**Background**

Libraries and archives hold bound books that cannot be taken apart. Scanning them by hand ties one operator to each page. They need a tabletop robotic book scanner that turns the pages, holds them flat and photographs them, while an operator sits in front to load books and watch. It stands in a reading room or scanning studio at 15 to 30 °C, among paper dust, and works six hours a day, 250 days a year. We plan 60 machines a year.

**Goals**

- Take pages from A6 (105 x 148 mm) to B4 (250 x 353 mm), in books up to 140 mm thick and 17 kg.
- Record at least 2,000 pages an hour with pages 200 mm wide.
- Give images of 300 ppi over the whole page.
- Notice when two leaves are turned together.

**Constraints**

- No binding may be opened beyond 120 degrees.
- Whatever flattens the pages may press on the book with 75 N at most. Whatever turns them may press on a leaf with 5 N at most.
- The operator's hands are close to the moving parts. A hand may not be struck harder than ISO/TS 15066 allows: 0.49 J and 280 N.
- The machine stands on a table 1,300 mm wide and 950 mm deep, is no more than 1,050 mm high, and stays within the table's edges.
- Mass: 105 kg at most, so that four people can place it.
- Supply: 230 V, 50/60 Hz, 400 W. Images leave over a wired network.
- The maker is a small equipment firm with assembly, machining, welding and sheet-metal work of its own, and regular suppliers for castings, mouldings, printed parts, glass, springs, coatings, circuit boards and catalogue components.

## Design

**What the numbers ask**

At 2,000 pages an hour, a spread of two pages has 3.6 s for turning, flattening and exposure. Six hours a day make 1,000 x 6 x 250 = 1.5 million cycles a year, so anything sprung must be built for fatigue. The heaviest load is the 17 kg book. The most delicate is a single leaf.

**How far to open the book**

A flat bed opens the binding to 180 degrees and is out. At 120 degrees, a lens 604 mm square off the page would stand 177 mm from the centre and 720 mm above the table. That is over the book, with the camera's back in the ceiling beside the lamp. At 80 degrees the lenses move out to 370 mm from the centre, at a height of 623 mm, and the middle stays free for light and for the lift. I choose 80 degrees, with two cameras that each look at the opposite page.

A camera's back then lies 370 + 118 cos 40° = 460 mm out, beyond the 405 mm side wall, so domes cover the cameras. A 24 MP sensor with 6,000 pixels over 480 mm gives 317 ppi.

**A cradle that follows the book**

Two hinged flaps and a narrow spine support carry the book. Its thickness moves from one side to the other as it is read: 140 / cos 40° = 183 mm of sideways travel. The cradle floats on two miniature rails with 152 mm to the left and 52 mm to the right, and the descending glass centres it. The right half opens by rack and pinion, so that the hinges stand 52 to 160 mm apart.

With no help from the spine support, each flap bears 167 / (2 sin 40°) = 130 N. At 125 mm from the hinge that asks 124 N of an actuator working on a 131 mm lever, and the flap's own 2.5 kg adds 16 N: 140 N. With the glass pressing on the book it needs 155 to 190 N, and at the top of its travel, where the flap is steeper, about 180 N. A motor 44 mm long, rated at 150 N, would fall 40 N short, so each flap has one of 60 mm, rated at 225 N. Its 1 mm lead is self-locking, so it holds the book without a brake. Base, slide and flaps are 8 mm 6061 plate, laser cut and drilled.

**Glass that must rest lightly on the book**

Two 3 mm toughened panes lie in grooves between 10 mm aluminium end plates. Posts in front would obstruct loading, so the V hangs from a column behind it, and reaches 485 mm forward of two 14 mm rods. Taking all 66 N at the middle of the V, the moment is 66 x 0.28 = 18.5 N m. The rods then tilt by ML/12EI, about 0.001 rad at mid-height, or half a millimetre at the front.

For the 275 mm/s downward, a lead screw of 10 mm pitch would need 1,650 rpm. A toothed belt at 100 mm a turn needs 165 rpm, where a stepper motor has far more torque. The drive is rated at 100 N against the 66 N that hangs on it, and a spring-applied brake holds the platen without power.

A rigid belt joint would let the motor press the glass into the book. Instead the carriage rests on a slider in the belt. When the glass lands, the slider runs on by up to 55 mm, and a spring of 46 N and 0.8 N/mm hands over the weight: 66 - 46 = 20 N at first, and a little over 60 N at the end. The spring works at every spread, so it is shot peened.

**Hands under the V**

A light grid stands in the front posts, 47 mm before the V. A hand at 2,000 mm/s covers 140 mm in the 70 ms that grid, relay and brake take, so the grid alone cannot protect it. I therefore limit the way down to 275 mm/s and the way up to 230, with a safe speed monitor that trips at 300 and at 250. At 300 the 6.7 kg platen carries ½ x 6.7 x 0.30² = 0.30 J. On the way down the belt should stop within about 27 mm, inside the float, so the hand is left with less than the platen's weight.

**Lifting one leaf**

Suction draws air through porous old paper and can take the next leaf as well. A silicone fingertip pushes the top leaf into a buckle instead. A blade then enters the buckle from behind and sweeps the leaf over. The finger is a sprung lever that gives 1 to 3.2 N, and a Hall sensor reads its deflection. A light sender and receiver on the sweep arm look through the leaf for doubles.

Finger and blade must both leave the path of the glass, so each has its own slide. Needs against ratings:

- Traverse: under 1 kg climbing the slope, 7.5 N against 18 N. Its steep screw would run back, so it has a brake.
- Approach: 6.3 N of weight and 3.2 N of spring, against 25 N.
- Stroke: about 3 N of friction, against 15 N.
- Reach: about 1 kg at 5 m/s², 5 N against 18 N.
- Sweep: under 0.1 kg at 112 mm, 0.11 N m against 0.4 N m.

**Making sixty a year**

The frame is welded from aluminium tube, mostly 40 mm square, and drilled from templates afterwards, because welding moves it. Panels are 2 mm 5052, laser cut and bent, with oversize holes, slots and shims to take up that movement. Precise blocks are milled from 6061. The domes are vacuum formed over one ball, the finger is sintered in PA12, and its tip is moulded. Motors, guides, belts, cameras, supplies and safety units are bought.

**Power and leads**

All mains wiring lies high behind the rear wall, on one control plate with the fan and the sockets. The rear cover then carries only an earth lead. Most moving leads hang in slack bows: behind the cradle for the flaps, behind the sweep's window for the arm, and in a loop to one plug for the turner. Two contactors in series cut motor power, while the stepper board stays live and keeps the count of its seven motors.

**Assembly and service**

Floor and rear wall go into the frame first, then the column, wired control plate, cradle and sweep. Light grid, liners, lamp and turner follow. The glass V is hung next, and each camera is squared on a target under its pane. Ledge and outer skin close the machine. A camera comes off its plate without losing its aim, and the idler's screw comes out through the rear tube for a belt change.

**Check against the brief**

- Page sizes: met for flattening and imaging. Clear glass is 302 mm up the page and 363 mm along it from the book mark, for B4's 250 x 353 mm. The finger works on pages from 95 mm wide. The blade enters only 49 mm of a leaf's length, so turning the longest leaves is to be tested.
- Book of 17 kg: met by the sums, to be tested. Of the 225 N rated, a flap needs 140 N at its normal angle, 155 to 190 N under the glass and about 180 N at the top of its travel. The long motors cost 0.3 kg, and leave 2 mm to the clevis when the right flap is at its lowest.
- Book 140 mm thick: the cradle holds it. Turning is to be tested. At normal glass height there is room for 2 x 16.6 + 100 cos 40° = 110 mm, so a 140 mm book stops the glass about 23 mm higher. The controller notes where the glass landed, and there starts the finger 23 sin 40° = 15 mm further off the page, and both starts and ends the blade's sweep 8 degrees higher.
- 2,000 pages an hour: missed. With the glass at 700 mm/s up and 330 down I estimate 3.2 s a spread at 200 mm. The finger travels further to a narrow page, so A6 would take about 4.1 s. Slowing the glass for the hand's sake adds 290/230 - 290/700 = 0.85 s to either on the way up, and 290/275 - 290/330 = 0.18 s on the way down. That makes 4.2 s, or some 1,700 pages an hour, and 5.1 s, or some 1,400, for A6. To save the 0.6 s over the 3.6 s allowed, and the time that a softer landing costs, glass and finger must move more at the same time. How closely they can follow each other has to be worked out, and the model doesn't have it yet: there glass and finger move one after the other, and a spread takes 8 s, or some 900 pages an hour. The pace is then to be tested.
- 300 ppi: 317, except in the innermost 4 mm or so beside the gutter. The camera sees that strip through the mitred ridge of the panes, so its image is to be tested.
- Double leaves: sensor fitted, to be tested.
- Opening: met, 80 degrees, and about 101 with both flaps fully lowered, of the 120 allowed.
- Force on the book: met at rest by the sums, not yet on landing, and to be tested. At rest it is just over 60 N, as long as the belt stops within its 55 mm float. Beyond that the slider would push, so the controller ends the run on the contact switch's signal. Landing at 275 mm/s would press harder: on a book as springy as a hand, 20 + √(20² + 6.7 x 75,000 x 0.275²) = 216 N. The glass must slow down first, and the time that costs has to be worked out.
- Force on a leaf: 3.2 N over the spring's swing. Past its stop the drive could exceed 5 N, so the controller must halt it on the Hall sensor's signal, and the force limit is to be tested. Unpowered, the slide could sink with its 6.3 N: it needs a brake, unless the motor proves to hold it. At peak torque the blade presses with 0.6 / 0.112 = 5.4 N, so its current must be limited.
- Hand: energy met by the sums, force not shown yet on the way up, both to be measured. On the way up, 700 mm/s would give ½ x 6.7 x 0.7² = 1.6 J, and the grid stands too near to prevent a touch. The speed monitor therefore trips at 0.25 m/s on the way up, where I estimate 0.21 J and, with the motor's push, 260 N of the 280 allowed. That leaves out the belt drive's own mass, so the sum has to be completed, and the trip lowered if it comes out too high. The glass rises at 0.23 m/s, as far under its trip as 275 is under 300. On the way down, a trip at 360 mm/s would keep to 0.43 J, but with an estimated 275 N against 280 N, a thin margin. At 300 mm/s it is 0.30 J and, with the hand as a spring of 75 N/mm, 20 + √(20² + 6.7 x 75,000 x 0.30²) = 234 N. Force and stopping time are to be measured on the first machine. The grid stands closer than a guard that relied on it alone could.
- Size: met, 1,142 x 830 x 950 mm over domes, ledge and hood, within 1,300 x 950 x 1,050.
- Mass: met. It is specified at 87 kg; the pieces may add up to about 92 kg, against 105.
- 230 V: met, as both supplies are made for it. 400 W: open. The supplies can give 350 + 200 = 550 W, so the drives' joint draw has to be added up and capped. The 400 W rating is then to be measured.
- Network: met, by a panel socket at the rear.
- Six hours a day at 15 to 30 °C, among paper dust: life to be tested. The fan blows in room air, so it needs a filter, which isn't in the model yet.

design.py (build123d, millimetres) builds the pieces and their assembly, and ends with product, the parts list, where each made piece names the folder of its shop programs. Its other words: bodies: what moves as one, the first standing still; joins: how the copies of a body hold; joints: a tree, each at 0 in the pose drawn; stops: copies that meet at the end of a range; loops: pins that close a linkage; couples: gears, screws, belts and cables; springs: their two ends; cables: drawn only; order: each copy with the way it comes from, and how far; show: about six seconds of the product at work; carries: the load of its use; yearly: how many are made in a year; spec: the ratings, loads, sizes and flows of such a product; drives: what moves each axis; tools: tool points with their payload; unit: two parts of one bought reducer or screw. Part 1 of 6:

FILE: design.py
"""Robotic book scanner: a V cradle, a glass V on a lift, two cameras, and a friction finger with a leaf sweep."""

import math
from collections import defaultdict
from contextlib import contextmanager
from functools import cache
from itertools import product as cross

from build123d import *


UP, DOWN, LEFT, RIGHT, FRONT, BACK = (0, 0, 1), (0, 0, -1), (-1, 0, 0), (1, 0, 0), (0, -1, 0), (0, 1, 0)
SIDES = (-1, 1)

# Screw holes
PITCH = {2.5: 0.45, 3: 0.5, 4: 0.7, 5: 0.8, 6: 1, 8: 1.25}
CLEARANCE = {2.5: 2.9, 3: 3.4, 4: 4.5, 5: 5.5, 6: 6.6}
CAP_HEAD = {2.5: 4.5, 3: 5.5, 4: 7, 5: 8.5, 6: 10}
LEAD_IN = 0.4
EDGE_BREAK = 0.4  # on the cut edges of panels and plates that a hand meets; it is milled before coating and not drawn
STANDOFF_D, CLINCH_D = {3: 4.2, 4: 7.1}, {3: 4.2, 4: 5.4}
PANEL_HOLE = 5  # for M4, with play for the welded frame
PRESS, PIN_ROOM = 0.02, 1.5  # holes for m6 pins are reamed this much under, and blind ones this much deeper

# Cabinet
WIDTH, DEPTH, HEIGHT, CORNER_R = 810, 680, 950, 75
SKIN, BEND_R, SEAM = 2, 2, 0.5
FOOT_D, FOOT_H, FOOT_Y = 40, 12, (90, 600)
FOOT_STUD = 45  # it takes both walls of the tube
HEADER_SEAM_Z, OPENING_Z, OPENING_R, ROOF_SEAM_Z = 712, 772, 140, 870
ROSETTE_D, ROSETTE_H, PANEL_Y, PANEL_Z = 28, 4, (72, 580), (107, 796)
LINER_TOP, LINER_SCREW_Z, LINER_NOTCH = 834, 700, (40, 800)
DOME_D, DOME_H, DOME_Y, DOME_Z = 348, 168, 282, 679
DOME_WALL, DOME_FLANGE = 2.3, 360
LENS_HOLE_D, LENS_HOLE_H, LENS_X, LENS_Z = 196, 138, 370, 623
GRID_Y, GRID_SLOT, GRID_Z = 30, 10, (74, 780)  # behind the header it runs on to the top of the opening
GRID_SCREW_Z = (90, 764)
GRID_SEAM_Z, GRID_CAP_SCREW_Z = 688, 704
WALL_Y = 616
SECTOR_R, SECTOR_ANGLE = 188, 47  # window behind the sweep
SWEEP_GATE_X, SWEEP_GATE_Z = (-82, 58), 152
TURNER_WINDOW_S, TURNER_WINDOW_N = (310, 503), (8, 68)
TURNER_NOTCH_Y, TURNER_NOTCH_Z = (504, 568), (395, 606)
WALL_FLANGE, WALL_FLANGE_Y, WALL_SCREW_X, WALL_BOLT_HOLE = 26, 632, 330, 10
WALL_PLAY = 3  # between the welded frame and the edges of floor and rear wall; over the wall, shims take it up
WALL_CABLE_HOLES, GROMMET_D = [(-150, 84), (150, 84), (325, 384), (160, 738)], 16
TIE_H, TIE_BASE, FLAP_TIE_Z = 7, 19, 150  # cable ties on its back
HOODS = {"Control hood": ((-345, 195), (548, 706), 50), "Sweep hood": ((-90, 70), (58, 150), 20)}  # on the rear cover: x, z, depth
COVER_SCREW_Z, VENT_X, VENT_Z = (100, 460, 820), (110, 190, 270), range(110, 231, 12)

# Welded frame of 40 x 40 x 4 tube; its holes are drilled after welding, from templates that lie on the floor's seat and the front rail
TUBE, TUBE_WALL, DEEP_TUBE, SLIM_TUBE = 40, 4, 60, 30
HALF = WIDTH / 2
OUTER = HALF - SKIN
INNER = OUTER - TUBE
ROOM = INNER - SKIN
FRAME_X = OUTER - TUBE / 2
FRAME_BACK = DEPTH - SKIN
FRAME_TOP = HEIGHT - CORNER_R
BASE_Z, BASE_TOP, TOP_Z = FOOT_H + TUBE / 2, FOOT_H + TUBE, FRAME_TOP - TUBE / 2
FRONT_RAIL_Y, MIDDLE_RAIL_Y, REAR_RAIL_Y = SKIN + TUBE / 2, 340, FRAME_BACK - TUBE / 2
FRONT_UPRIGHT_Y = FRONT_RAIL_Y + TUBE
REAR_FACE = WALL_Y + SKIN
COLUMN_RAIL_Y = REAR_FACE + TUBE / 2
STUB_L, CAMERA_RAIL_Z, TIE_X = 120, 470, 105
FLOOR_T, FLOOR_SCREW_X = 5, (-340, -120, 120, 340)
FLOOR = BASE_TOP + FLOOR_T
DUCT_X, DUCT_D, DUCT_Y = 200, 18, 627
HEADER_STUD_X, ROOF_POST_X, ROOF_POST_Y = (-320, -190, 190, 320), (-250, 250), 560
STUD_FLANGE_D, STUD_FLANGE_T = 20, 1
STUD_SLEEVE_L = TUBE - TUBE_WALL - STUD_FLANGE_T
ROOF_POST_L = HEIGHT - SKIN - STUD_FLANGE_T - FRAME_TOP
FRAME_UNDER = FRAME_TOP - TUBE

# Control ledge
LEDGE_Z, LEDGE_SLOPE, LEDGE_L, NOSE_ANGLE, NOSE_L = 57, 12, 106, 55, 28
RIB_X, NOSE_SCREW = (-275, -91, 91, 275), 16
RIB_T, RIB_SCREW_Z, TRAY_SCREW_Y = 8, (23, 41), -45
OVERLAY_X, OVERLAY_Y, OVERLAY_SWEEP, OVERLAY_T = (-163, 283), (-77, -14), 110, 0.5
PANEL_ROW, KEY_X, DISPLAY_X, KNOB_X, STOP_X = -46, (-75, -27, 21, 69), 160, 237, -255
KEY_HOLE, STOP_HOLE, ENCODER_HOLE, DISPLAY_CUT = 16.3, 22.3, 7.3, (69, 37)

# Lamp
LAMP_W, LAMP_L, LAMP_Y, DIFFUSER_T = 260, 430, 278, 3
LAMP_SPACER, LAMP_SPACER_AT, LAMP_SCREW_Y = 35, (TIE_X, 195), (-150, 150)
CEILING_L, CEILING_Z = 456, FRAME_UNDER - SKIN - LAMP_SPACER - DIFFUSER_T
CEILING_FLANGE, CEILING_SCREW_Y, CEILING_SCREW_Z = 26, (-150, 0, 150), 812
LED_BOARD, LED_BOARD_X, LED_SCREW_Y, BOARD_T = (40, 380), (-65, 0, 65), (-182, -60, 60, 182), 1.6

# Cameras: each looks square at the opposite page
CAMERA_LENS_D, CAMERA_LENS_L = 72, 62
CAMERA_BASE, CAMERA_SOCKET = 40, 90  # 1/4-20 UNC socket, below the axis and behind the lens front
CAMERA_BRACKET_W, CAMERA_BRACKET_T, CAMERA_BOLTS, CAMERA_BOLT_Z = 70, 4, (-20, 20), (-18, 18)
CAMERA_BODY_L, CAMERA_RIB_IN, CAMERA_RIB_OUT, CAMERA_RIB_TIP = 56, 25, 6.5, 10
# Each stands on a plate that three screws pull and three push: 3 degrees of pitch and roll each way, and 2 of yaw in the wide holes.
# The 30 mm lens covers 480 x 320 at 317 ppi, from 16 beyond the gutter to 304 up the page. Places are from the camera's socket, backward and across
CAMERA_PLATE, CAMERA_PLATE_T, CAMERA_GAP, CAMERA_DOWEL_Y = (100, 66), 5, 7, 25
CAMERA_PULL, CAMERA_PUSH, CAMERA_PULL_HOLE, CAMERA_WASHER_T = [(-31, 0), (42, -14), (42, 14)], [(-42, 0), (42, -25), (42, 25)], 7, 1.6

# The V: each page leans 40 degrees from upright; s runs up the page from the gutter, n stands off it
V_HALF, GUTTER_Z = 40, 125
SIN, COS = math.sin(math.radians(V_HALF)), math.cos(math.radians(V_HALF))
PLATEN_Y, PLATEN_L, PLATE_T, V_ARM, V_BAR = 77, 408, 10, 342, 25
GLASS_T, TAPE_T, REBATE_DEEP, REBATE_S, PANE_S = 3, 1, 6, 315, 313
LIP_T, APEX_R, MITRE_S, ARRIS = 2, 3, 0.1, 0.5  # the lip under the glass, the ridge of frame and panes, the glue line between the panes, and their broken edges
APEX_HOLE_D, APEX_HOLE_Z = 4, 18
TOP_BAR_W, TOP_BAR_SCREWS, TOP_BAR_HOLE_S, TOP_BAR_HOLE_D, TOP_BAR_PITCH = 40, (323, 335), 328, 12, 28
CARRIER_TOP, NECK_W, NECK_TOP = 265, 74, 299
WEDGE_X, WEDGE_W, WEDGE_SCREW_Z, WEDGE_DOWEL_Z, WEDGE_BOLT_Z = 28, 18, (208, 291.5), (221, 266), (278, 330)
WEDGE_BOTTOM, WEDGE_TOP, WEDGE_TOE, WEDGE_GRIP = 197, 356, 18, (48, 13)

# Lift
LIFT_RANGE = [-18, 300]
COLUMN_Y, ROD_X, ROD_D, BLOCK_W, BLOCK_FRONT = 562, 16, 14, 70, 545
COLUMN_FOOT_Z, COLUMN_FOOT_H, COLUMN_HEAD_H, ROD_SEAT = 338, 50, 26, 22
COLUMN_BOLT_X, BELT_WAY_W, BELT_WAY_Y = 28.5, 44, 586
CARRIAGE_Y, CARRIAGE_W, CARRIAGE_H, CARRIAGE_Z, CARRIAGE_PLATE_T = 539, 86, 150, 464, 8
CARRIAGE_T, CARRIAGE_BACK, CARRIAGE_SCREW_X, CARRIAGE_SCREW_Z, CARRIAGE_BOSS_Z = 30, 614, 35, (-34, 65), 45
CARRIAGE_DOWEL_X, CARRIAGE_DOWEL_Z = 27, 70
BUSHING_D, BUSHING_L = 21, 28  # compact ball bushing 14 x 21 x 28
LIFT_BELT_Y, LIFT_BELT_W, LIFT_BELT_T, LIFT_PULLEY_R, LIFT_TURN = 596.5, 15, 2.2, 15.35, 100  # HTD 5M, 20 teeth
BELT_CLAMP_T, BELT_CLAMP_SCREWS, BELT_SQUEEZE = 8, (12.5, 17.5), 0.3
BELT_PITCH, BELT_GROOVE, CLAMP_TEETH, IDLER_ACCESS_D = 5, (3.4, 2.1), 9, 12  # HTD 5M
LIFT_MOTOR_Z, MOTOR_PLATE_Y, MOTOR_PLATE_SCREW_X, NEMA23_HOLES = 908, 575, 12, 47.14
LIFT_KEY, LIFT_KEY_L, LIFT_KEY_AT, KEY_SEAT, KEY_WAY = 2, 20, 25, 1.2, 1  # DIN 6885
BUFFER_Y, BUFFER_H = 9, 8

# The platen hangs on a slider in the belt; when the glass lands, the slider runs on and a spring hands over the weight
FLOAT, SLIDER_Z, SLIDER_GAP, CARRIAGE_LEG_X = 55, (-10, 35), 0.3, 19.5
FLOAT_ROD_X, FLOAT_ROD_D, FLOAT_BUSH_D, FLOAT_BUSH_L = 31, 12, 14, 10
FLOAT_SPRING_D, FLOAT_WIRE, FLOAT_SPRING_L, FLOAT_BORE = 17.5, 1.5, 35, 18.2  # 46 N and 0.8 N/mm under 66 N of platen: 20 to 63 N on the book
CONTACT_SWITCH_AT, CONTACT_SWITCH_L = (37.5, 20), 27
HOME_BRACKET_X, HOME_BRACKET_Z, HOME_SCREW_X, HOME_SWITCH_Y = (58, 160), 775, (84, 140), 596

# Size 9 miniature guide: rail 9 x 6.5, block 20 wide and 10 high, M3 on 15 x 16 (long) or 15 x 10 (short), which screws enter by 3
RAIL_W, RAIL_H, RAIL_SEAT, GUIDE_H, GUIDE_W, GUIDE_HOLES = 9, 6.5, 3, 10, 20, 15
LONG_BLOCK, SHORT_BLOCK, GUIDE_TAP, GUIDE_SINK = (40, 16), (29, 10), 3.5, 1
NEMA17_HOLES, NEMA11_HOLES, NEMA11, MOTOR_PILOT, MOTOR_PILOT_H, PILOT_SEAT = 31, 23, 28, 22, 2, 22.3
LEAD_SCREW_D, LEAD, LEAD_NUT_D, LEAD_NUT_L = 5, 10, 10, 12
NEMA11_L, SWEEP_MOTOR_L, ENCODER_L = 32, 34, 12
RAIL_STOP_D, RAIL_STOP_H = 6, 5  # a spacer that stands out of the rail's last hole
TRAVERSE_BRAKE_L = 26  # its steep screw would run back without power
SCREW_L = {"Traverse": 360, "Reach": 115, "Approach": 195}

# Cradle
WIDTH_RANGE, ROCKER_RANGE, FLAP_STROKE = [-8, 100], [-5, 16], 24
CENTRING = [-152, 52]  # only the right half opens, so the last pages of a thick book need the longer way to the left
CRADLE_Y, CRADLE_W, CRADLE_L, CRADLE_T = 280, 406, 422, 8
CRADLE_Z = FLOOR + GUIDE_H
CRADLE_TOP = CRADLE_Z + CRADLE_T
CRADLE_RAIL_X, CRADLE_RAIL_Y, CRADLE_RAIL_L, CRADLE_RAIL_HOLES, CRADLE_BLOCK_X = -30, 170, 500, (-240, -140, -20, 100, 220), (-100, 140)
POST_D, POST_Y, PLUNGER_X = 14, 200, -130
POST_X = CRADLE_W / 2 + CENTRING[1] + POST_D / 2
GLIDE_T, GLIDE_W, GLIDE_Y = 1, 20, (-80, 120)
SLIDE_X, LOCK_X = (52, 206), 80
SHOE_X, SHOE_KEEPER_X, SHOE_TONGUE, SHOE_T = 16, (-11.5, 11.5), 8, 5
SLIDE_Z = CRADLE_TOP + GLIDE_T
SLIDE_TOP = SLIDE_Z + CRADLE_T
HINGE_X, HINGE_Z, HINGE_BLOCK_T, HINGE_EAR = 30, 124, 12, 6
LEFT_BLOCK_X, LEFT_FOOT, LEFT_SCREW_X = -82, (-87, 60), (-75, -35)
RIGHT_BLOCK_X, RIGHT_NOTCH_Z, RIGHT_SCREW_X, QUADRANT_X, QUADRANT_Z, QUADRANT_T = 100, 113, (74, 92), -15, (79, 117), 6
PINION_X, PINION_Z, PINION_TEETH, PINION_SHAFT_D, MODULE = -54, 87, 16, 6, 1
RACK_D, RACK_X, RACK_Y, RACK_Z = 10, (-180, 156), 180, 99
RACK_GUIDE, RACK_GUIDE_SCREWS, RACK_HOLDER, RACK_HOLDER_SCREWS = (52, 26, 33), (19, 8.7), (22, 28, 26), 9.5
ROCKER_PIVOT, ROCKER_KNOB, ROCKER_T, SPINE_X, SPINE_Z, SPINE_BAR, PAD_T = (62, 100), (-6, 92), 6, -6, 99, 20, 3
ROCKER_SLOT, ROCKER_BRIDGE, SPINE_TONGUE, LINING_T = 31, (20, 8, 22), 4, 1  # the fork over each rack: slot; width, underside and top of its bridge
FLAP_W, FLAP_L, FLAP_T, FLAP_HEEL, LUG_S, LUG_DROP, LUG_T, LUG_SCREWS = 268, CRADLE_L - 2.5, 8, 5, 140, 16, 6, 10
TRIM_W, TRIM_EAR, TRIM_SCREW_S = 20, 8, (253, 263)  # a black strip lies between two ears at the flap's tip
WING_PLATE, WING_PLATE_AT, WING_PLATE_LEAN = (36, 10), (26, 106), 5
FLAP_PAD_L, FLAP_PIN_L, ROCKER_PIN_L, STIRRUP_PIN_L = 384, 28, 20, 12
PIVOT_X, PIVOT_H, PIVOT_BLOCK, PIVOT_SCREWS = 184, 10, ((-19, 7), 49, 16), (-13, 14)
TAIL_WAY_X, TAIL_WAY_W, TAIL_NUT_D, TAIL_NUT_H = 175, 13, 10, 5  # the actuator's screw runs through the motor, and down past its pivot
STIRRUP_H, STIRRUP_W, ACTUATOR_L, ACTUATOR_ROD_L = 30, 54, 60, 147
BOOK_Y, BOOK_L, BOOK_W = 310, 280, 200
BOOK_MARK_Y = BOOK_Y + BOOK_L / 2 - CRADLE_Y  # every book's rear edge lies here, under the finger and the blade

# Page turner, in the corner behind the right post
TRAVERSE, APPROACH_RANGE, STROKE, FINGER_SWING = 300, [-18, 85], 40, 10
TURNER_Y, TURNER_N, TURNER_BAR, TURNER_END, TURNER_STEP_S = 510, -10, 45, 26, 270
TURNER_SHELF_Z, TURNER_NOTCH_X, TURNER_BOLT_Z, TURNER_DOWEL_Z, TURNER_DOWEL_IN = 400, 277, (460, 480), (448, 492), 8
TURNER_POCKET, PLUG_AT, PLUG_SCREWS = [(292, 428), (345, 428), (345, 491)], (325, 408), 22
TRAVERSE_RAIL_N, TRAVERSE_RAIL_L, TRAVERSE_HOLES, PARK_S = -18, 345, range(-160, 121, 40), 505
TRAVERSE_SCREW_N, TRAVERSE_SCREW_Y, TRAVERSE_MOUNT_SCREWS, THIN_T = 6, 549, (-16, -29), 5
TURNER_CARRIAGE_W, TURNER_CARRIAGE_N, MAST_W, MAST_TOP, MAST_S = 48, (-30, 45), 20, 144, 515
TURNER_S = (PARK_S - TRAVERSE - TURNER_CARRIAGE_W / 2, PARK_S + TURNER_CARRIAGE_W / 2)  # the carriage stops on the plates at both ends
APPROACH_RAIL_N, APPROACH_RAIL_L, APPROACH_HOLES, APPROACH_STOPS = 70.5, 145, (-55, 5), (65,)
APPROACH_S, APPROACH_Y, ANCHOR_N, ANCHOR_SCREWS, NUT_BLOCK_S, NUT_BLOCK_SCREWS = 491, 499, -2, 5.5, 508, 6
SLIDE_T, OUTRIGGER_W, OUTRIGGER_N, OUTRIGGER_SCREWS, STROKE_MOUNT_SCREWS = 6, 34, 48, 10, 6
STROKE_N, FINGER_S, FINGER_Y, FINGER_N, FINGER_T, STEM_D, STEM_L, STEM_ANGLE, TIP_D = 33, 425, 390, 14, 6, 5.8, 16, 25, 10
FINGER_REACH, FINGER_DROP = 40, 8  # it lies so flat that friction cannot wedge it under a coefficient of 3
FINGER_HUB, FINGER_UNDER, KNUCKLE_S, KNUCKLE_TOP, KNUCKLE_W = 7, -4, (-21, 7), 25, 15
FINGER_SPRING_S, FINGER_SPRING, FINGER_SPRING_D, FINGER_WIRE = -16, (2, 12), 4.5, 0.55  # 1 to 3.2 N at the tip over the swing
MAGNET_S, HALL_AT = -9, (-9, 2.8)  # the magnet draws nearer all through the swing

# Leaf sweep, behind the cradle
REACH = 90  # the arm stays behind the hinge blocks, wherever the cradle stands
SWEEP_RANGE, SWEEP_PARK, SWEEP_STOP_R, SWEEP_STOP_D = [-6, 74], 36, 30, 4  # on its left stop the blade stands 2 mm off the page
SWEEP_Y, SWEEP_HOUSING_T, SWEEP_X, SWEEP_FOOT_T, SWEEP_FOOT_SCREWS = 631, 12, (-76, 50), 6, (-25, 22)
SWEEP_RAIL_Y, SWEEP_RAIL_L, SWEEP_RAIL_HOLES, SWEEP_RAIL_STOPS, SWEEP_BLOCK_Y = 587.5, 135, (-57.5, 2.5), (62.5,), 632.5  # size 9 rail, holes at a pitch of 20
REACH_STOP = (8, SWEEP_BLOCK_Y - REACH - (SHORT_BLOCK[0] + RAIL_STOP_D) / 2)  # the front stop stands on the floor beside the rail
SWEEP_MOTOR_AT, SWEEP_PULLEY_R, SWEEP_BELT_Y, SWEEP_INDEX = (-52, -27), (6.1, 18.85), 623, -14.5  # GT2, 20 and 60 teeth
REACH_AT, REACH_MOTOR_Y, REACH_BRACKET_T, REACH_FOOT_X, REACH_FOOT_Y = (38, -37), 649, 3, (-21, 23), 667
SWEEP_SHAFT_D, ARM_Y, ARM_L, ARM_ROD_D, ARM_ROD_X, BLADE_R, BLADE_L, BLADE_D = 8, 603, 165, 4, 5, 112, 118, 5
SHAFT_FLAT, SHAFT_FLAT_L, FINE_PITCH = 3.5, 21, 0.5
SWEEP_TOP, BEARING_FLANGE = 24, 1.1
SENSOR_Z, SENSOR_L, SENSOR_WINDOW = -4.5, 95, 6  # the receiver's sleeve lies in the lee of the blade
SENDER_ANGLE, SENDER_L, SENDER_OUT, SENDER_LUG = 25, 12, 2.5, 45  # the sender stays behind the cradle, and shines on the leaf where it lies over the receiver
SENDER_HOLE, SENDER_SPOT_D, SENDER_SPOT = 4.1, 6, 1.5  # a spot face, so that the drill starts square
ARM_TIE_R, ARM_TIE_W, HOUSING_TIE_X, SMALL_TIE_BASE, RAIL_TIE_AT, LEAD_BOW = 40, 2.5, 19, 12, (47, 328), (110, 250)

# Controls behind the rear wall
CONTROL_LEFT, CONTROL_Z, CONTROL_GAP, WINDOW_LAP = -358, (385, 824), 6, 6
CONTROL_Y = REAR_FACE + CONTROL_GAP
CONTROL_FACE = CONTROL_Y + SKIN
CONTROL_SCREWS = [(-86, 505), (86, 505), (-310, 814), (170, 814), (-310, 396), (272, 570)]
BOXES = {  # middle (x, z), size (x, y, z), screw pattern (x, z)
    "Motor supply": ((-199, 750), (215, 30, 115), (150, 50)),
    "Logic supply": ((38, 750), (215, 30, 115), (150, 50)),
    "Computer": ((-195, 480), (180, 45, 140), (100, 100)),
    "Lift driver": ((133, 452), (76, 34, 118), (50, 100)),
    "Shunt regulator": ((265, 636), (76, 30, 96), (50, 80)),
}
DIN_Z, DIN_X, DIN_SCREW_X = 625, (-350, 190), (-340, 182)  # top-hat rail 35 x 7.5
DIN_UNITS = {  # middle, width, depth
    "Terminal block": (-312, 36, 66), "Inrush limiter": (-283, 18, 66), "Contactor": (-218, 36, 70), "Safety relay": (-176, 45, 95), "Speed monitor": (-142, 22.5, 95),
    "PLC": (-50, 160, 66), "Lamp driver": (58, 36, 66), "Camera supply": (105, 45, 66), "Breaker": (153, 45, 75),
}
FIRST_CONTACTOR = -37  # of the two in series, from the second
STEPPER_BOARD, STEPPER_BOARD_AT, STEPPER_BOARD_HOLES, BOARD_STANDOFF = (160, 90), (-7, 445), (150, 80), 8
MOTOR_PORTS = dict(zip(("Traverse", "Approach", "Stroke", "Right flap", "Reach", "Sweep", "Left flap"), [(u, 31) for u in range(60, -61, -20)]))
BOARD_PORTS = {**MOTOR_PORTS, "Supply": (-58, -36), "Logic": (-38, -38), "PLC": (-8, -36)}
LED_PORT, LAMP_LEAD_D = (9, 172), 10
EARTH_STUD, PANEL_EARTH, COVER_EARTH, FRAME_EARTH_Z = (-322, 566), (-343, 440), (-280, 280), 560
EARTH_TAB_T, EARTH_TAB_R, EARTH_TAB_L = 0.8, 7, 10  # blade 6.3 x 0.8, DIN 46244

# The fan and the sockets stand on the control plate, so that the rear cover carries only an earth lead
FAN_AT, FAN_HOLES, FAN_BORE, FAN_T, FAN_STANDOFF, FAN_SEAL_D, FAN_SEAL_T = (265, 740), 71.5, 76, 25, 25, 90, 6
INLET_PANEL_AT, INLET_PANEL, INLET_PANEL_HOLES, INLET_PANEL_LAP = (-322, 471), (76, 138), (56, 118), 4
INLET_AT, DATA_AT, PANEL_SPACER = (INLET_PANEL_AT[0], 492), (-312, 440), FRAME_BACK - SKIN - CONTROL_FACE


def page(s, n=0):
    """x and z, from the gutter, of a place by the right page."""
    return s * SIN - n * COS, s * COS + n * SIN


def grid(xs, ys, zs):
    """All points with these coordinates; each is a number or several."""
    return list(cross(*[v if hasattr(v, "__iter__") else [v] for v in (xs, ys, zs)]))


def pair(half, middle=0):
    return middle - half, middle + half


def mouths(points, out):
    return [Plane(origin=point, z_dir=out).location for point in points]


# Features. A hole starts at each point, on a face that looks toward "out".
SUNK = (Align.CENTER, Align.CENTER, Align.MAX)


def drilled(points, out, d, depth):
    with Locations(*mouths(points, out)):
        Cylinder(d / 2, depth, align=SUNK, mode=Mode.SUBTRACT)


def clearance(points, out, m, depth):
    drilled(points, out, CLEARANCE[m], depth)


def tapped(points, out, m, depth, blind=False, pitch=None):
    drilled(points, out, m, depth)
    if blind:
        pitch = pitch or PITCH[m]
        drilled(points, out, m - pitch, depth + 3.5 * pitch)


def countersink(points, out, d, top):
    with Locations(*mouths(points, out)):
        Cone(d / 2, top / 2, (top - d) / 2, align=SUNK, mode=Mode.SUBTRACT)


def countersunk(points, out, m, depth, sink=0):
    """For ISO 10642."""
    clearance(points, out, m, depth)
    countersink(points, out, CLEARANCE[m], 2.24 * m + 2 * sink)


def counterbored(points, out, m, depth, sink, d=None):
    clearance(points, out, m, depth)
    drilled(points, out, d or CAP_HEAD[m] + 1, sink)


def spot_face(points, out, d, depth):
    """A flat for a drill that meets a face at a slant."""
    drilled(points, out, d, depth)


def reamed(points, out, d, depth, relief=0):
    """H7, with a lead-in; the drill may go deeper than the reamer."""
    drilled(points, out, d, depth)
    countersink(points, out, d, d + 2 * LEAD_IN)
    if relief:
        drilled(points, out, d - 0.2, depth + relief)


def block(xs, ys, zs, mode=Mode.ADD):
    with Locations((sum(xs) / 2, sum(ys) / 2, sum(zs) / 2)):
        Box(abs(xs[1] - xs[0]), abs(ys[1] - ys[0]), abs(zs[1] - zs[0]), mode=mode)


def boss(points, out, d, length):
    with Locations(*mouths(points, out)):
        Cylinder(d / 2, length, align=(Align.CENTER, Align.CENTER, Align.MIN))


def outline(corners, plane=Plane.XY):
    """A sketch through corners (u, v), or (u, v, radius) where they are rounded."""
    turn = sum(a[0] * b[1] - a[1] * b[0] for a, b in zip(corners, [*corners[1:], corners[0]]))
    with BuildSketch() as sketch:
        Polygon(*[c[:2] for c in (corners if turn > 0 else corners[::-1])], align=None)
        for u, v, radius in (c for c in corners if len(c) > 2):
            fillet(sketch.vertices().sort_by_distance((u, v, 0))[0], radius)
    return plane * sketch.sketch


def oblong(us, vs, radius=0, plane=Plane.XY):
    return outline([(u, v, radius)[: 3 if radius else 2] for u, v in ((us[0], vs[0]), (us[1], vs[0]), (us[1], vs[1]), (us[0], vs[1]))], plane)


def folded(line, t, radius, plane=Plane.XY):
    """The section of a sheet that is bent along a line; the metal lies to the left of it."""
    points = [Vector(p) for p in line]
    ways = [(b - a).normalized() for a, b in zip(points, points[1:])]
    near, far = [], []
    for point, a, b in zip(points, [ways[0], *ways], [*ways, ways[-1]]):
        other = point + Vector(-a.Y - b.Y, a.X + b.X) * (t / (1 + a.dot(b)))
        turn = a.cross(b).Z
        radii = [(radius + t,), (radius,)] if turn > 1e-6 else [(radius,), (radius + t,)] if turn < -1e-6 else [(), ()]
        near.append((point.X, point.Y, *radii[0]))
        far.append((other.X, other.Y, *radii[1]))
    return outline(near + far[::-1], plane)


def tube(way, length, w=TUBE, h=TUBE):
    """A frame tube about the origin; w lies along the next axis."""
    with BuildSketch() as section:
        Rectangle(w, h)
        Rectangle(w - 2 * TUBE_WALL, h - 2 * TUBE_WALL, mode=Mode.SUBTRACT)
    extrude({RIGHT: Plane.YZ, BACK: Plane.ZX, UP: Plane.XY}[way] * section.sketch, amount=length / 2, both=True)


def across(y):
    """The upright plane at y, with x to the right and z up."""
    return Plane.XZ.offset(-y)


def hexagon(flats, z, height):
    with BuildSketch(Plane.XY.offset(z)) as section:
        RegularPolygon(flats / 2, 6, major_radius=False)
    extrude(section.sketch, amount=height)


def turned(profile, axis=Axis.Z):
    """A body of revolution through corners (radius, height) about z, or (radius, y) about y."""
    revolve(outline(profile, Plane.XZ if axis == Axis.Z else Plane.XY), axis)


# ---------------------------------------------------------------- Frame
FACE = TUBE / 2
UPRIGHT_L, UPRIGHT_Z = FRAME_TOP - BASE_TOP, (FRAME_TOP + BASE_TOP) / 2
SIDE_RAIL_L, SIDE_RAIL_Y = FRAME_BACK - SKIN - TUBE, (FRAME_BACK + SKIN + TUBE) / 2
TIE_L, TIE_Y = REAR_FACE - SKIN - TUBE, (REAR_FACE + SKIN + TUBE) / 2
CAMERA_RAIL_L, CAMERA_RAIL_Y = TIE_L - TUBE, TIE_Y + FACE
STUB_Y = REAR_FACE - STUB_L / 2


def through_tube(points, out, m, across_tube=TUBE):
    """For a screw that goes in at this side, and whose head bears on the inside of the far wall."""
    drilled(points, out, CAP_HEAD[m] + 2, TUBE_WALL)
    clearance([Vector(point) - Vector(out) * across_tube for point in points], -Vector(out), m, TUBE_WALL)


@cache
def make_base_front_rail():
    with BuildPart() as rail:
        tube(RIGHT, 2 * OUTER)
        tapped(grid(FLOOR_SCREW_X, 0, FACE), UP, 4, TUBE_WALL)
        through_tube(grid(RIB_X, FACE, [z - BASE_Z for z in RIB_SCREW_Z]), BACK, 5)
        drilled(grid((-DUCT_X, 0, DUCT_X), FACE, 0), BACK, DUCT_D, TUBE)
    return rail.part


@cache
def make_base_middle_rail():
    with BuildPart() as rail:
        tube(RIGHT, 2 * INNER)
        tapped(grid(FLOOR_SCREW_X, 0, FACE), UP, 4, TUBE_WALL)
        drilled(grid(pair(DUCT_X), FACE, 0), BACK, DUCT_D, TUBE)
    return rail.part


@cache
def make_base_rear_rail():
    with BuildPart() as rail:
        tube(RIGHT, 2 * INNER)
        tapped(grid(FLOOR_SCREW_X, 0, FACE), UP, 4, TUBE_WALL)
        tapped([(0, FACE, 0)], BACK, 4, TUBE_WALL)
        clearance(grid([REACH_AT[0] + x for x in REACH_FOOT_X], REACH_FOOT_Y - REAR_RAIL_Y, FACE), UP, 5, TUBE_WALL)
    return rail.part


@cache
def make_base_side_rail():
    with BuildPart() as rail:
        tube(BACK, SIDE_RAIL_L)
        tapped(grid(0, [y - SIDE_RAIL_Y for y in FOOT_Y], -FACE), DOWN, 8, TUBE)
    return rail.part


@cache
def make_front_upright():
    """Tapped through both flanks, so that it serves left and right."""
    with BuildPart() as upright:
        tube(UP, UPRIGHT_L)
        tapped(grid(FACE, PANEL_Y[0] - FRONT_UPRIGHT_Y, [z - UPRIGHT_Z for z in (*PANEL_Z, LINER_SCREW_Z)]), RIGHT, 4, TUBE)
        tapped(grid(0, -FACE, [z - UPRIGHT_Z for z in GRID_SCREW_Z]), FRONT, 4, TUBE_WALL)
    return upright.part


@cache
def make_rear_upright():
    with BuildPart() as upright:
        tube(UP, UPRIGHT_L, TUBE, DEEP_TUBE)
        tapped(grid(0, DEEP_TUBE / 2, [z - UPRIGHT_Z for z in COVER_SCREW_Z]), BACK, 4, TUBE_WALL)
        tapped([(FACE, 0, FRAME_EARTH_Z - UPRIGHT_Z)], RIGHT, 4, TUBE)
    return upright.part


@cache
def make_panel_stub():
    with BuildPart() as stub:
        tube(BACK, STUB_L)
        tapped([(FACE, PANEL_Y[1] - STUB_Y, 0)], RIGHT, 4, TUBE)
    return stub.part


@cache
def make_camera_rail():
    with BuildPart() as rail:
        tube(BACK, CAMERA_RAIL_L, DEEP_TUBE, SLIM_TUBE)
        tapped(grid(SLIM_TUBE / 2, [DOME_Y + y - CAMERA_RAIL_Y for y in CAMERA_BOLTS], CAMERA_BOLT_Z), RIGHT, 4, SLIM_TUBE)
        through_tube(grid(SLIM_TUBE / 2, TURNER_Y + PLATE_T / 2 - CAMERA_RAIL_Y, [z - CAMERA_RAIL_Z for z in TURNER_BOLT_Z]), RIGHT, 5, SLIM_TUBE)
        reamed(grid(-SLIM_TUBE / 2, TURNER_Y + PLATE_T / 2 - CAMERA_RAIL_Y, [z - CAMERA_RAIL_Z for z in TURNER_DOWEL_Z]), LEFT, 4.05, TUBE_WALL)
    return rail.part


@cache
def make_header_rail():
    with BuildPart() as rail:
        tube(RIGHT, 2 * OUTER)
        drilled(grid(HEADER_STUD_X, -FACE, 0), FRONT, STUD_FLANGE_D + 2, TUBE_WALL)
        clearance(grid(HEADER_STUD_X, FACE, 0), BACK, 5, TUBE_WALL)
        through_tube(grid(ROOF_POST_X, 0, -FACE), DOWN, 5)
    return rail.part


@cache
def make_lower_column_rail():
    with BuildPart() as rail:
        tube(RIGHT, 2 * INNER)
        through_tube(grid(pair(COLUMN_BOLT_X), FACE, 0), BACK, 6)
        drilled([(0, FACE, 0)], BACK, IDLER_ACCESS_D, TUBE)  # the idler's screw comes out here when the belt is changed
        tapped(grid(pair(WALL_SCREW_X), -FACE, 0), FRONT, 4, TUBE_WALL)
    return rail.part


@cache
def make_upper_column_rail():
    with BuildPart() as rail:
        tube(RIGHT, 2 * INNER)
        through_tube(grid(pair(COLUMN_BOLT_X), FACE, 0), BACK, 6)
        tapped(grid(pair(WALL_SCREW_X), WALL_FLANGE_Y - COLUMN_RAIL_Y, -FACE), DOWN, 4, TUBE_WALL)
    return rail.part


@cache
def make_roof_tie():
    with BuildPart() as tie:
        tube(BACK, TIE_L)
        tapped(grid(0, [LAMP_Y + y - TIE_Y for y in LAMP_SCREW_Y], -FACE), DOWN, 4, TUBE_WALL)
        drilled(grid(0, pair(LAMP_SPACER_AT[1], LAMP_Y - TIE_Y), -FACE), DOWN, 8, TUBE_WALL)
        through_tube([(0, ROOF_POST_Y - TIE_Y, -FACE)], DOWN, 5)
    return tie.part


@cache
def make_roof_post():
    with BuildPart() as post:
        boss([(0, 0, 0)], UP, 12, ROOF_POST_L)
        tapped([(0, 0, 0)], DOWN, 5, 13, blind=True)
        tapped([(0, 0, ROOF_POST_L)], UP, 5, 13, blind=True)
    return post.part


# ---------------------------------------------------------------- Cabinet
FLOOR_SCREWS = grid(FLOOR_SCREW_X, (FRONT_RAIL_Y, MIDDLE_RAIL_Y, REAR_RAIL_Y), FLOOR_T)
LINER_SCREWS = [(PANEL_Y[0], PANEL_Z[0]), (PANEL_Y[0], LINER_SCREW_Z), (PANEL_Y[1], PANEL_Z[0]), (PANEL_Y[1], PANEL_Z[1])]
WALL_STANDOFFS = [*CONTROL_SCREWS, *[(x, HOME_BRACKET_Z) for x in HOME_SCREW_X]]
WALL_TOP = FRAME_UNDER - WALL_PLAY
COVER_SCREWS = [*grid(pair(FRAME_X), SKIN, COVER_SCREW_Z), (0, SKIN, BASE_Z)]
FAN_SCREWS = grid(pair(FAN_HOLES / 2, FAN_AT[0]), 0, pair(FAN_HOLES / 2, FAN_AT[1]))
PANEL_POSTS = grid(pair(INLET_PANEL_HOLES[0] / 2, INLET_PANEL_AT[0]), 0, pair(INLET_PANEL_HOLES[1] / 2, INLET_PANEL_AT[1]))
INLET_SCREWS = grid(pair(20, INLET_AT[0]), SKIN, INLET_AT[1])  # IEC C14 inlet, screws 40 apart
DATA_SCREWS = [(DATA_AT[0] + side * 9.5, SKIN, DATA_AT[1] - side * 12) for side in SIDES]  # D-size panel socket, 19 x 24


@cache
def make_floor():
    with BuildPart() as floor:
        extrude(oblong(pair(INNER - WALL_PLAY), (1, FRAME_BACK - WALL_PLAY), 1), FLOOR_T)
        countersunk(FLOOR_SCREWS, UP, 4, FLOOR_T)
        tapped(grid([CRADLE_RAIL_X + x for x in CRADLE_RAIL_HOLES], pair(CRADLE_RAIL_Y, CRADLE_Y), FLOOR_T), UP, 3, FLOOR_T)
        tapped(grid(0, [SWEEP_RAIL_Y + y for y in SWEEP_RAIL_HOLES + SWEEP_RAIL_STOPS], FLOOR_T), UP, 3, FLOOR_T)
        tapped([(*REACH_STOP, FLOOR_T)], UP, 3, FLOOR_T)
        tapped(grid(pair(POST_X), POST_Y, FLOOR_T), UP, 4, FLOOR_T)
        tapped(grid(pair(WALL_SCREW_X), WALL_FLANGE_Y, FLOOR_T), UP, 4, FLOOR_T)
        tapped(grid([REACH_AT[0] + x for x in REACH_FOOT_X], REACH_FOOT_Y, FLOOR_T), UP, 4, FLOOR_T)
        drilled(grid(pair(DUCT_X), DUCT_Y, FLOOR_T), UP, DUCT_D, FLOOR_T)
    return floor.part


@cache
def make_header():
    rise = OPENING_Z - HEADER_SEAM_Z
    run = math.sqrt(OPENING_R**2 - (OPENING_R - rise) ** 2)
    top = HEIGHT - HEADER_SEAM_Z
    with BuildPart() as header:
        extrude(outline([(-HALF, 0), (HALF, 0), (HALF, top, CORNER_R), (-HALF, top, CORNER_R)], across(0)), SKIN, dir=BACK)
        extrude(oblong(pair(ROOM - run + OPENING_R), (-3 * OPENING_R, rise), OPENING_R, across(0)), SKIN, dir=BACK, mode=Mode.SUBTRACT)
    return header.part


@cache
def make_roof():
    drop = ROOF_SEAM_Z - HEIGHT
    with BuildPart() as roof:
        extrude(folded([(HALF, drop), (HALF, 0), (-HALF, 0), (-HALF, drop)], SKIN, CORNER_R - SKIN, across(SKIN)), DEPTH - SKIN, dir=BACK)
    return roof.part


@cache
def make_side_panel():
    with BuildPart() as panel:
        extrude(oblong((SKIN, DEPTH), (FOOT_H, ROOF_SEAM_Z - SEAM), 0, Plane.YZ), SKIN / 2, both=True)
        drilled([(SKIN / 2, DOME_Y, DOME_Z)], RIGHT, DOME_D + 2, SKIN)
        drilled(grid(SKIN / 2, PANEL_Y, PANEL_Z), RIGHT, PANEL_HOLE, SKIN)
    return panel.part


@cache
def make_rosette():
    with BuildPart() as rosette:
        turned([(0, 0), (ROSETTE_D / 2, 0), (ROSETTE_D / 2, 1.5), (ROSETTE_D / 2 - 4, ROSETTE_H), (0, ROSETTE_H)])
        countersunk([(0, 0, ROSETTE_H)], UP, 4, ROSETTE_H)
    return rosette.part


@cache
def make_dome():
    """Nearly a half ball, which comes through the side panel; its flange lies behind it."""
    with BuildPart() as dome:
        block(pair(DOME_FLANGE / 2), pair(DOME_FLANGE / 2), (-DOME_WALL, 0))
        with Locations((0, 0, DOME_H - DOME_D / 2)):
            Sphere(DOME_D / 2)
            Sphere(DOME_D / 2 - DOME_WALL, mode=Mode.SUBTRACT)
        split(bisect_by=Plane.XY.offset(-DOME_WALL))
    return dome.part


def liner():
    """The right inner wall, whose front edge is folded out to make the post."""
    with BuildSketch() as lens_hole:
        Circle(LENS_HOLE_D / 2)
        Rectangle(LENS_HOLE_D + 2, LENS_HOLE_H, mode=Mode.INTERSECT)
        fillet(lens_hole.vertices(), 25)
    bottom = FLOOR + SEAM
    extrude(folded([(0, WALL_Y - SEAM), (0, 0), (HALF - ROOM, 0)], SKIN, BEND_R, Plane.XY.offset(bottom)), LINER_TOP - bottom)
    block((0, HALF - ROOM), (0, SKIN + BEND_R + 1), (HEADER_SEAM_Z - SEAM, LINER_TOP), Mode.SUBTRACT)
    block((0, SKIN), (0, LINER_NOTCH[0]), (LINER_NOTCH[1], LINER_TOP), Mode.SUBTRACT)  # way for the light grid's lead
    extrude(Plane.YZ * Pos(DOME_Y, LENS_Z) * lens_hole.sketch, SKIN, mode=Mode.SUBTRACT)
    extrude(oblong(pair(GRID_SLOT / 2, GRID_Y), GRID_Z, 2, Plane.YZ), SKIN, mode=Mode.SUBTRACT)
    drilled([(0, y, z) for y, z in LINER_SCREWS], LEFT, PANEL_HOLE, SKIN)
    drilled(grid(0, [LAMP_Y + y for y in CEILING_SCREW_Y], CEILING_SCREW_Z), LEFT, CLINCH_D[4], SKIN)


@cache
def make_left_liner():
    with BuildPart() as wall:
        liner()
        mirror(about=Plane.YZ, mode=Mode.REPLACE)
    return wall.part


@cache
def make_right_liner():
    with BuildPart() as wall:
        liner()
        extrude(oblong(TURNER_NOTCH_Y, TURNER_NOTCH_Z, 3, Plane.YZ), SKIN, mode=Mode.SUBTRACT)
    return wall.part


@cache
def make_rear_wall():
    with BuildPart() as wall:
        extrude(folded([(WALL_FLANGE, WALL_TOP), (0, WALL_TOP), (0, FLOOR), (WALL_FLANGE, FLOOR)], SKIN, BEND_R, Plane.YZ), INNER - WALL_PLAY, both=True)
        with BuildSketch(across(0)) as windows:
            with Locations((0, GUTTER_Z)):
                Circle(SECTOR_R)
                spread = 2 * SECTOR_R * math.tan(math.radians(SECTOR_ANGLE))
                Polygon((0, 0), (spread, 2 * SECTOR_R), (-spread, 2 * SECTOR_R), align=None, mode=Mode.INTERSECT)
                add(oblong(TURNER_WINDOW_S, TURNER_WINDOW_N, 10).rotate(Axis.Z, 90 - V_HALF))
            add(oblong(SWEEP_GATE_X, (0, SWEEP_GATE_Z), 5))
            for side in SIDES:
                add(oblong(pair(DUCT_D / 2 + 3, side * DUCT_X), (0, FLOOR + 6)))
            with Locations(*WALL_CABLE_HOLES):
                Circle(GROMMET_D / 2)
        extrude(amount=WALL_FLANGE, dir=BACK, mode=Mode.SUBTRACT)
        drilled(grid(pair(WALL_SCREW_X), 0, COLUMN_FOOT_Z), FRONT, PANEL_HOLE, SKIN)
        drilled([(0, 0, COLUMN_FOOT_Z)], FRONT, IDLER_ACCESS_D, SKIN)
        drilled(grid(pair(COLUMN_BOLT_X), 0, COLUMN_FOOT_Z), FRONT, WALL_BOLT_HOLE, SKIN)
        with BuildSketch():  # slots in both flanges
            with Locations(*grid(pair(WALL_SCREW_X), WALL_FLANGE_Y - WALL_Y, 0)):
                SlotCenterToCenter(2 * WALL_PLAY, PANEL_HOLE, rotation=90)
        extrude(amount=WALL_TOP, mode=Mode.SUBTRACT)
        drilled([(x, 0, z) for x, z in WALL_STANDOFFS], FRONT, STANDOFF_D[4], SKIN)
    return wall.part


@cache
def make_rear_cover():
    half, top, radius = OUTER - SEAM, HEIGHT - SKIN - SEAM, CORNER_R - SKIN - SEAM
    with BuildPart() as cover:
        with BuildSketch(across(0)):
            add(outline([(-half, FOOT_H), (half, FOOT_H), (half, top, radius), (-half, top, radius)]))
            with Locations(*cross(VENT_X, VENT_Z)):
                SlotOverall(60, 5, mode=Mode.SUBTRACT)
            for row in range(-32, 33, 8):
                with Locations((FAN_AT[0], FAN_AT[1] + row)):
                    SlotOverall(round(math.sqrt(FAN_BORE**2 - 4 * row**2)), 5, mode=Mode.SUBTRACT)
            for xs, zs, _ in HOODS.values():
                add(oblong((xs[0] + SKIN, xs[1] - SKIN), (zs[0] + SKIN, zs[1] - SKIN), 4), mode=Mode.SUBTRACT)
            with Locations(INLET_PANEL_AT):
                RectangleRounded(*[size - 2 * INLET_PANEL_LAP for size in INLET_PANEL], 3, mode=Mode.SUBTRACT)
        extrude(amount=SKIN, dir=BACK)
        drilled(COVER_SCREWS, BACK, PANEL_HOLE, SKIN)
        drilled([(COVER_EARTH[0], SKIN, COVER_EARTH[1])], BACK, 5, SKIN)
    return cover.part


@cache
def make_inlet_panel():
    """It stays on the machine, behind a window of the rear cover."""
    with BuildPart() as panel:
        with BuildSketch(across(0)):
            with Locations(INLET_PANEL_AT):
                RectangleRounded(*INLET_PANEL, 4)
            with Locations(INLET_AT):
                RectangleRounded(28.5, 48, 2, mode=Mode.SUBTRACT)
            with Locations(DATA_AT):
                Circle(12, mode=Mode.SUBTRACT)
        extrude(amount=SKIN, dir=BACK)
        clearance(PANEL_POSTS, FRONT, 4, SKIN)
        clearance(INLET_SCREWS + DATA_SCREWS, BACK, 3, SKIN)
        drilled([(PANEL_EARTH[0], SKIN, PANEL_EARTH[1])], BACK, 5, SKIN)
    return panel.part


@cache
def make_fan_seal():  # between the rear cover and the fan, which squeezes it by a third
    with BuildPart() as seal:
        boss([(0, 0, 0)], UP, FAN_SEAL_D, FAN_SEAL_T)
        drilled([(0, 0, 0)], DOWN, FAN_BORE, FAN_SEAL_T)
    return seal.part


HOOD_GAP = SKIN + BEND_R + 1  # each wall stops so far before the corner

def hood(name):
    """A tray over a window of the rear cover; the origin is the middle of its bottom."""
    xs, zs, deep = HOODS[name]
    x, y = (xs[1] - xs[0]) / 2, (zs[1] - zs[0]) / 2
    extrude(folded([(x, -deep), (x, 0), (-x, 0), (-x, -deep)], SKIN, BEND_R, across(0)), y - HOOD_GAP, both=True)
    extrude(folded([(y, -deep), (y, 0), (-y, 0), (-y, -deep)], SKIN, BEND_R, Plane.YZ), x - HOOD_GAP, both=True)


@cache
def make_control_hood():  # room for the rail units
    with BuildPart() as tray:
        hood("Control hood")
    return tray.part


@cache
def make_sweep_hood():  # room for the encoders of the sweep and the reach
    with BuildPart() as tray:
        hood("Sweep hood")
    return tray.part


@cache
def make_ceiling():
    """One half, between liner and lamp; the origin lies on the liner."""
    with BuildPart() as ceiling:
        extrude(folded([(LAMP_W / 2 + 2 * SEAM - ROOM, 0), (0, 0), (0, CEILING_FLANGE)], SKIN, BEND_R, across(0)), CEILING_L / 2, both=True)
        drilled(grid(0, CEILING_SCREW_Y, CEILING_SCREW_Z - CEILING_Z), RIGHT, PANEL_HOLE, SKIN)
    return ceiling.part


# ---------------------------------------------------------------- Control ledge: the origin is the rear edge of its top
LEDGE_WAY = Vector(-1, 0).rotate(Axis.Z, LEDGE_SLOPE)
NOSE_WAY = Vector(1, 0).rotate(Axis.Z, -NOSE_ANGLE)
NOSE_OUT = NOSE_WAY.rotate(Axis.Z, -90)
NOSE = LEDGE_WAY * LEDGE_L
NOSE_SCREW_AT = NOSE + NOSE_WAY * NOSE_SCREW
LEDGE_TOP = Rot(LEDGE_SLOPE, 0, 0)
LEDGE_UP = tuple(Vector(UP).rotate(Axis.X, LEDGE_SLOPE))
NOSE_NORMAL = (0, NOSE_OUT.X, NOSE_OUT.Y)
TRAY_Z = FOOT_H - LEDGE_Z


def on_ledge(xs, lift=0):
    return [tuple(Vector(x, PANEL_ROW, lift).rotate(Axis.X, LEDGE_SLOPE)) for x in xs]


def ledge_inside(bottom, rear):
    """The room under the ledge's top and behind its nose."""
    below = LEDGE_WAY.rotate(Axis.Z, 90)
    corner = NOSE + (below - NOSE_OUT) * (SKIN / (1 + LEDGE_WAY.dot(NOSE_WAY)))
    toe = corner + NOSE_WAY * ((bottom - corner.Y) / NOSE_WAY.Y)
    heel = corner + LEDGE_WAY * ((rear - corner.X) / LEDGE_WAY.X)
    return [(rear, bottom), (rear, heel.Y), (corner.X, corner.Y, BEND_R + 1), (toe.X, toe.Y)]


@cache
def make_ledge_top():
    end = NOSE + NOSE_WAY * NOSE_L
    with BuildPart() as top:
        extrude(folded([(0, 0), (NOSE.X, NOSE.Y), (end.X, end.Y)], SKIN, BEND_R, Plane.YZ), HALF, both=True)
        drilled(on_ledge(KEY_X), LEDGE_UP, KEY_HOLE, SKIN)
        drilled(on_ledge([STOP_X]), LEDGE_UP, STOP_HOLE, SKIN)
        drilled(on_ledge([KNOB_X]), LEDGE_UP, ENCODER_HOLE, SKIN)
        extrude(oblong(pair(DISPLAY_CUT[0] / 2, DISPLAY_X), pair(DISPLAY_CUT[1] / 2, PANEL_ROW), 1, Plane(LEDGE_TOP)), -SKIN, mode=Mode.SUBTRACT)
        clearance(grid(RIB_X, NOSE_SCREW_AT.X, NOSE_SCREW_AT.Y), NOSE_NORMAL, 4, SKIN)
    return top.part


@cache
def make_ledge_cheek():
    with BuildPart() as cheek:
        extrude(outline(ledge_inside(TRAY_Z, SKIN - SEAM), Plane.YZ), SKIN / 2, both=True)
    return cheek.part


@cache
def make_ledge_rib():
    mouth = NOSE_SCREW_AT - NOSE_OUT * SKIN
    *front, toe = ledge_inside(TRAY_Z + SKIN, SKIN)
    with BuildPart() as rib:
        extrude(outline([*front, toe], Plane.YZ), RIB_T / 2, both=True)
        block(pair(RIB_T), (0, SKIN), (BASE_TOP - LEDGE_Z - SEAM, 0), Mode.SUBTRACT)
        tapped(grid(0, SKIN, [z - LEDGE_Z for z in RIB_SCREW_Z]), BACK, 5, 12, blind=True)
        tapped([(0, mouth.X, mouth.Y)], NOSE_NORMAL, 4, 7, blind=True)
        tapped([(0, TRAY_SCREW_Y, TRAY_Z + SKIN)], DOWN, 4, 8, blind=True)
    return rib.part


@cache
def make_ledge_tray():
    front = math.ceil(ledge_inside(TRAY_Z, 0)[-1][0])
    with BuildPart() as tray:
        extrude(oblong(pair(OUTER - SEAM), (front, SKIN - SEAM), 1), SKIN)
        clearance(grid(RIB_X, TRAY_SCREW_Y, SKIN), UP, 4, SKIN)
    return tray.part


@cache
def make_overlay():
    (left, right), (front, rear) = OVERLAY_X, OVERLAY_Y
    with BuildPart() as overlay:
        with BuildSketch():
            with BuildLine():
                Polyline((left + OVERLAY_SWEEP, front), (right, front), (right, rear), (left, rear))
                TangentArc((left + OVERLAY_SWEEP, front), (left, rear), tangent=(-1, 0))
            make_face()
            with Locations(*[(x, PANEL_ROW) for x in KEY_X]):
                Circle(KEY_HOLE / 2, mode=Mode.SUBTRACT)
            with Locations((KNOB_X, PANEL_ROW)):
                Circle(ENCODER_HOLE / 2, mode=Mode.SUBTRACT)
            with Locations((DISPLAY_X, PANEL_ROW)):
                RectangleRounded(*DISPLAY_CUT, 1, mode=Mode.SUBTRACT)
        extrude(amount=OVERLAY_T, dir=UP)
    return overlay.part


# ---------------------------------------------------------------- Lamp, camera brackets and control plate
LAMP_SPACERS = grid(pair(LAMP_SPACER_AT[0]), pair(LAMP_SPACER_AT[1]), 0)
LAMP_NUTS = grid(LED_BOARD_X, LED_SCREW_Y, 0) + LAMP_SPACERS
LAMP_LEAD_HOLES = grid(LED_BOARD_X, LED_BOARD[1] / 2 + 9, 0)
CAMERA_LEG_X = INNER + SLIM_TUBE
CAMERA_KNEE_Z = LENS_Z - (CAMERA_BASE + CAMERA_PLATE_T + CAMERA_GAP - (CAMERA_LEG_X - LENS_X) * SIN) / COS
CAMERA_SCREW = CAMERA_SOCKET - (CAMERA_LEG_X - LENS_X) * COS - (CAMERA_KNEE_Z - LENS_Z) * SIN
CAMERA_SEAT_L = CAMERA_SCREW + CAMERA_PLATE[0] / 2
CAMERA_DOWELS = grid(CAMERA_LENS_L + CAMERA_BODY_L - CAMERA_SOCKET + 2, pair(CAMERA_DOWEL_Y), 0)


@cache
def make_lamp_tray():
    """An upturned tray that carries the LED boards and spreads their heat."""
    x, y, drop, gap = LAMP_W / 2, LAMP_L / 2, SEAM - SKIN - LAMP_SPACER, SKIN + BEND_R + 1
    with BuildPart() as tray:
        extrude(folded([(x, drop), (x, 0), (-x, 0), (-x, drop)], SKIN, BEND_R, across(0)), y - gap, both=True)
        extrude(folded([(y, drop), (y, 0), (-y, 0), (-y, drop)], SKIN, BEND_R, Plane.YZ), x - gap, both=True)
        drilled(grid(pair(TIE_X), LAMP_SCREW_Y, 0), UP, PANEL_HOLE, SKIN)
        drilled(LAMP_NUTS, UP, CLINCH_D[3], SKIN)
        drilled(LAMP_LEAD_HOLES, UP, LAMP_LEAD_D, SKIN)
    return tray.part


@cache
def make_diffuser():
    with BuildPart() as diffuser:
        extrude(oblong(pair(LAMP_W / 2), pair(LAMP_L / 2), 3), -DIFFUSER_T)
        drilled(LAMP_SPACERS, UP, 4.2, DIFFUSER_T)
    return diffuser.part


@cache
def make_led_board():
    with BuildPart() as board:
        extrude(oblong(pair(LED_BOARD[0] / 2), pair(LED_BOARD[1] / 2)), BOARD_T)
        drilled(grid(0, LED_SCREW_Y, BOARD_T), UP, 3.2, BOARD_T)
    return board.part


@cache
def make_stepper_board():
    with BuildPart() as board:
        extrude(oblong(pair(STEPPER_BOARD[0] / 2), pair(STEPPER_BOARD[1] / 2)), BOARD_T)
        drilled(grid(pair(STEPPER_BOARD_HOLES[0] / 2), pair(STEPPER_BOARD_HOLES[1] / 2), BOARD_T), UP, 3.2, BOARD_T)
    return board.part


def on_seat(along, up=0):
    """x and z, from the bracket's knee, of a place by its seat."""
    return along * COS - up * SIN, along * SIN + up * COS


@cache
def make_camera_bracket():
    leg, out = CAMERA_RAIL_Z - DEEP_TUBE / 2 - CAMERA_KNEE_Z, (-SIN, 0, COS)
    in_seat = lambda places: [(on_seat(CAMERA_SCREW + along)[0], y, on_seat(CAMERA_SCREW + along)[1]) for along, y in places]
    with BuildPart() as bracket:
        extrude(folded([on_seat(CAMERA_SEAT_L), (0, 0), (0, leg)], CAMERA_BRACKET_T, 6, across(0)), CAMERA_BRACKET_W / 2, both=True)
        with BuildSketch(Plane.YZ):
            with Locations(*[(y, CAMERA_RAIL_Z + z - CAMERA_KNEE_Z) for y, z in cross(CAMERA_BOLTS, CAMERA_BOLT_Z)]):
                SlotCenterToCenter(4, PANEL_HOLE, rotation=90)
        extrude(amount=CAMERA_BRACKET_T, mode=Mode.SUBTRACT)
        drilled(in_seat([(0, 0)]), out, 16, CAMERA_BRACKET_T)  # the camera's screw comes out here, and the aim stays set
        drilled(in_seat(CAMERA_PULL), out, CAMERA_PULL_HOLE, CAMERA_BRACKET_T)
        tapped(in_seat(CAMERA_PUSH), out, 4, CAMERA_BRACKET_T)
    return bracket.part


@cache
def make_camera_rib():
    """Welded to each edge of the bracket."""
    foot, tip = CAMERA_RAIL_Z + DEEP_TUBE / 2 + 2 - CAMERA_KNEE_Z, CAMERA_SEAT_L - CAMERA_RIB_TIP
    seat = [(*on_seat(tip, -CAMERA_RIB_TIP), 6), (*on_seat(tip), 1), (*on_seat(-CAMERA_RIB_IN / COS), 6)]
    with BuildPart() as rib:
        extrude(outline([(-CAMERA_RIB_IN, foot, 3), (CAMERA_RIB_OUT, foot, 1), (CAMERA_RIB_OUT, foot + 30, 6), *seat], across(0)), CAMERA_BRACKET_T / 2, both=True)
    return rib.part


@cache
def make_camera_plate():
    """The origin is the camera's socket; the camera's back lies against two dowels."""
    with BuildPart() as plate:
        extrude(oblong(pair(CAMERA_PLATE[0] / 2), pair(CAMERA_PLATE[1] / 2), 4), -CAMERA_PLATE_T)
        drilled([(0, 0, 0)], UP, 6.6, CAMERA_PLATE_T)  # 1/4-20 UNC camera screw
        tapped([(x, y, 0) for x, y in CAMERA_PULL], UP, 4, CAMERA_PLATE_T)
        reamed(CAMERA_DOWELS, UP, 4 - PRESS, CAMERA_PLATE_T)
    return plate.part


def box_screws(name):
    (x, z), _, (wide, high) = BOXES[name]
    return grid(pair(wide / 2, x), 0, pair(high / 2, z))


BOARD_POSTS = grid(pair(STEPPER_BOARD_HOLES[0] / 2, STEPPER_BOARD_AT[0]), 0, pair(STEPPER_BOARD_HOLES[1] / 2, STEPPER_BOARD_AT[1]))
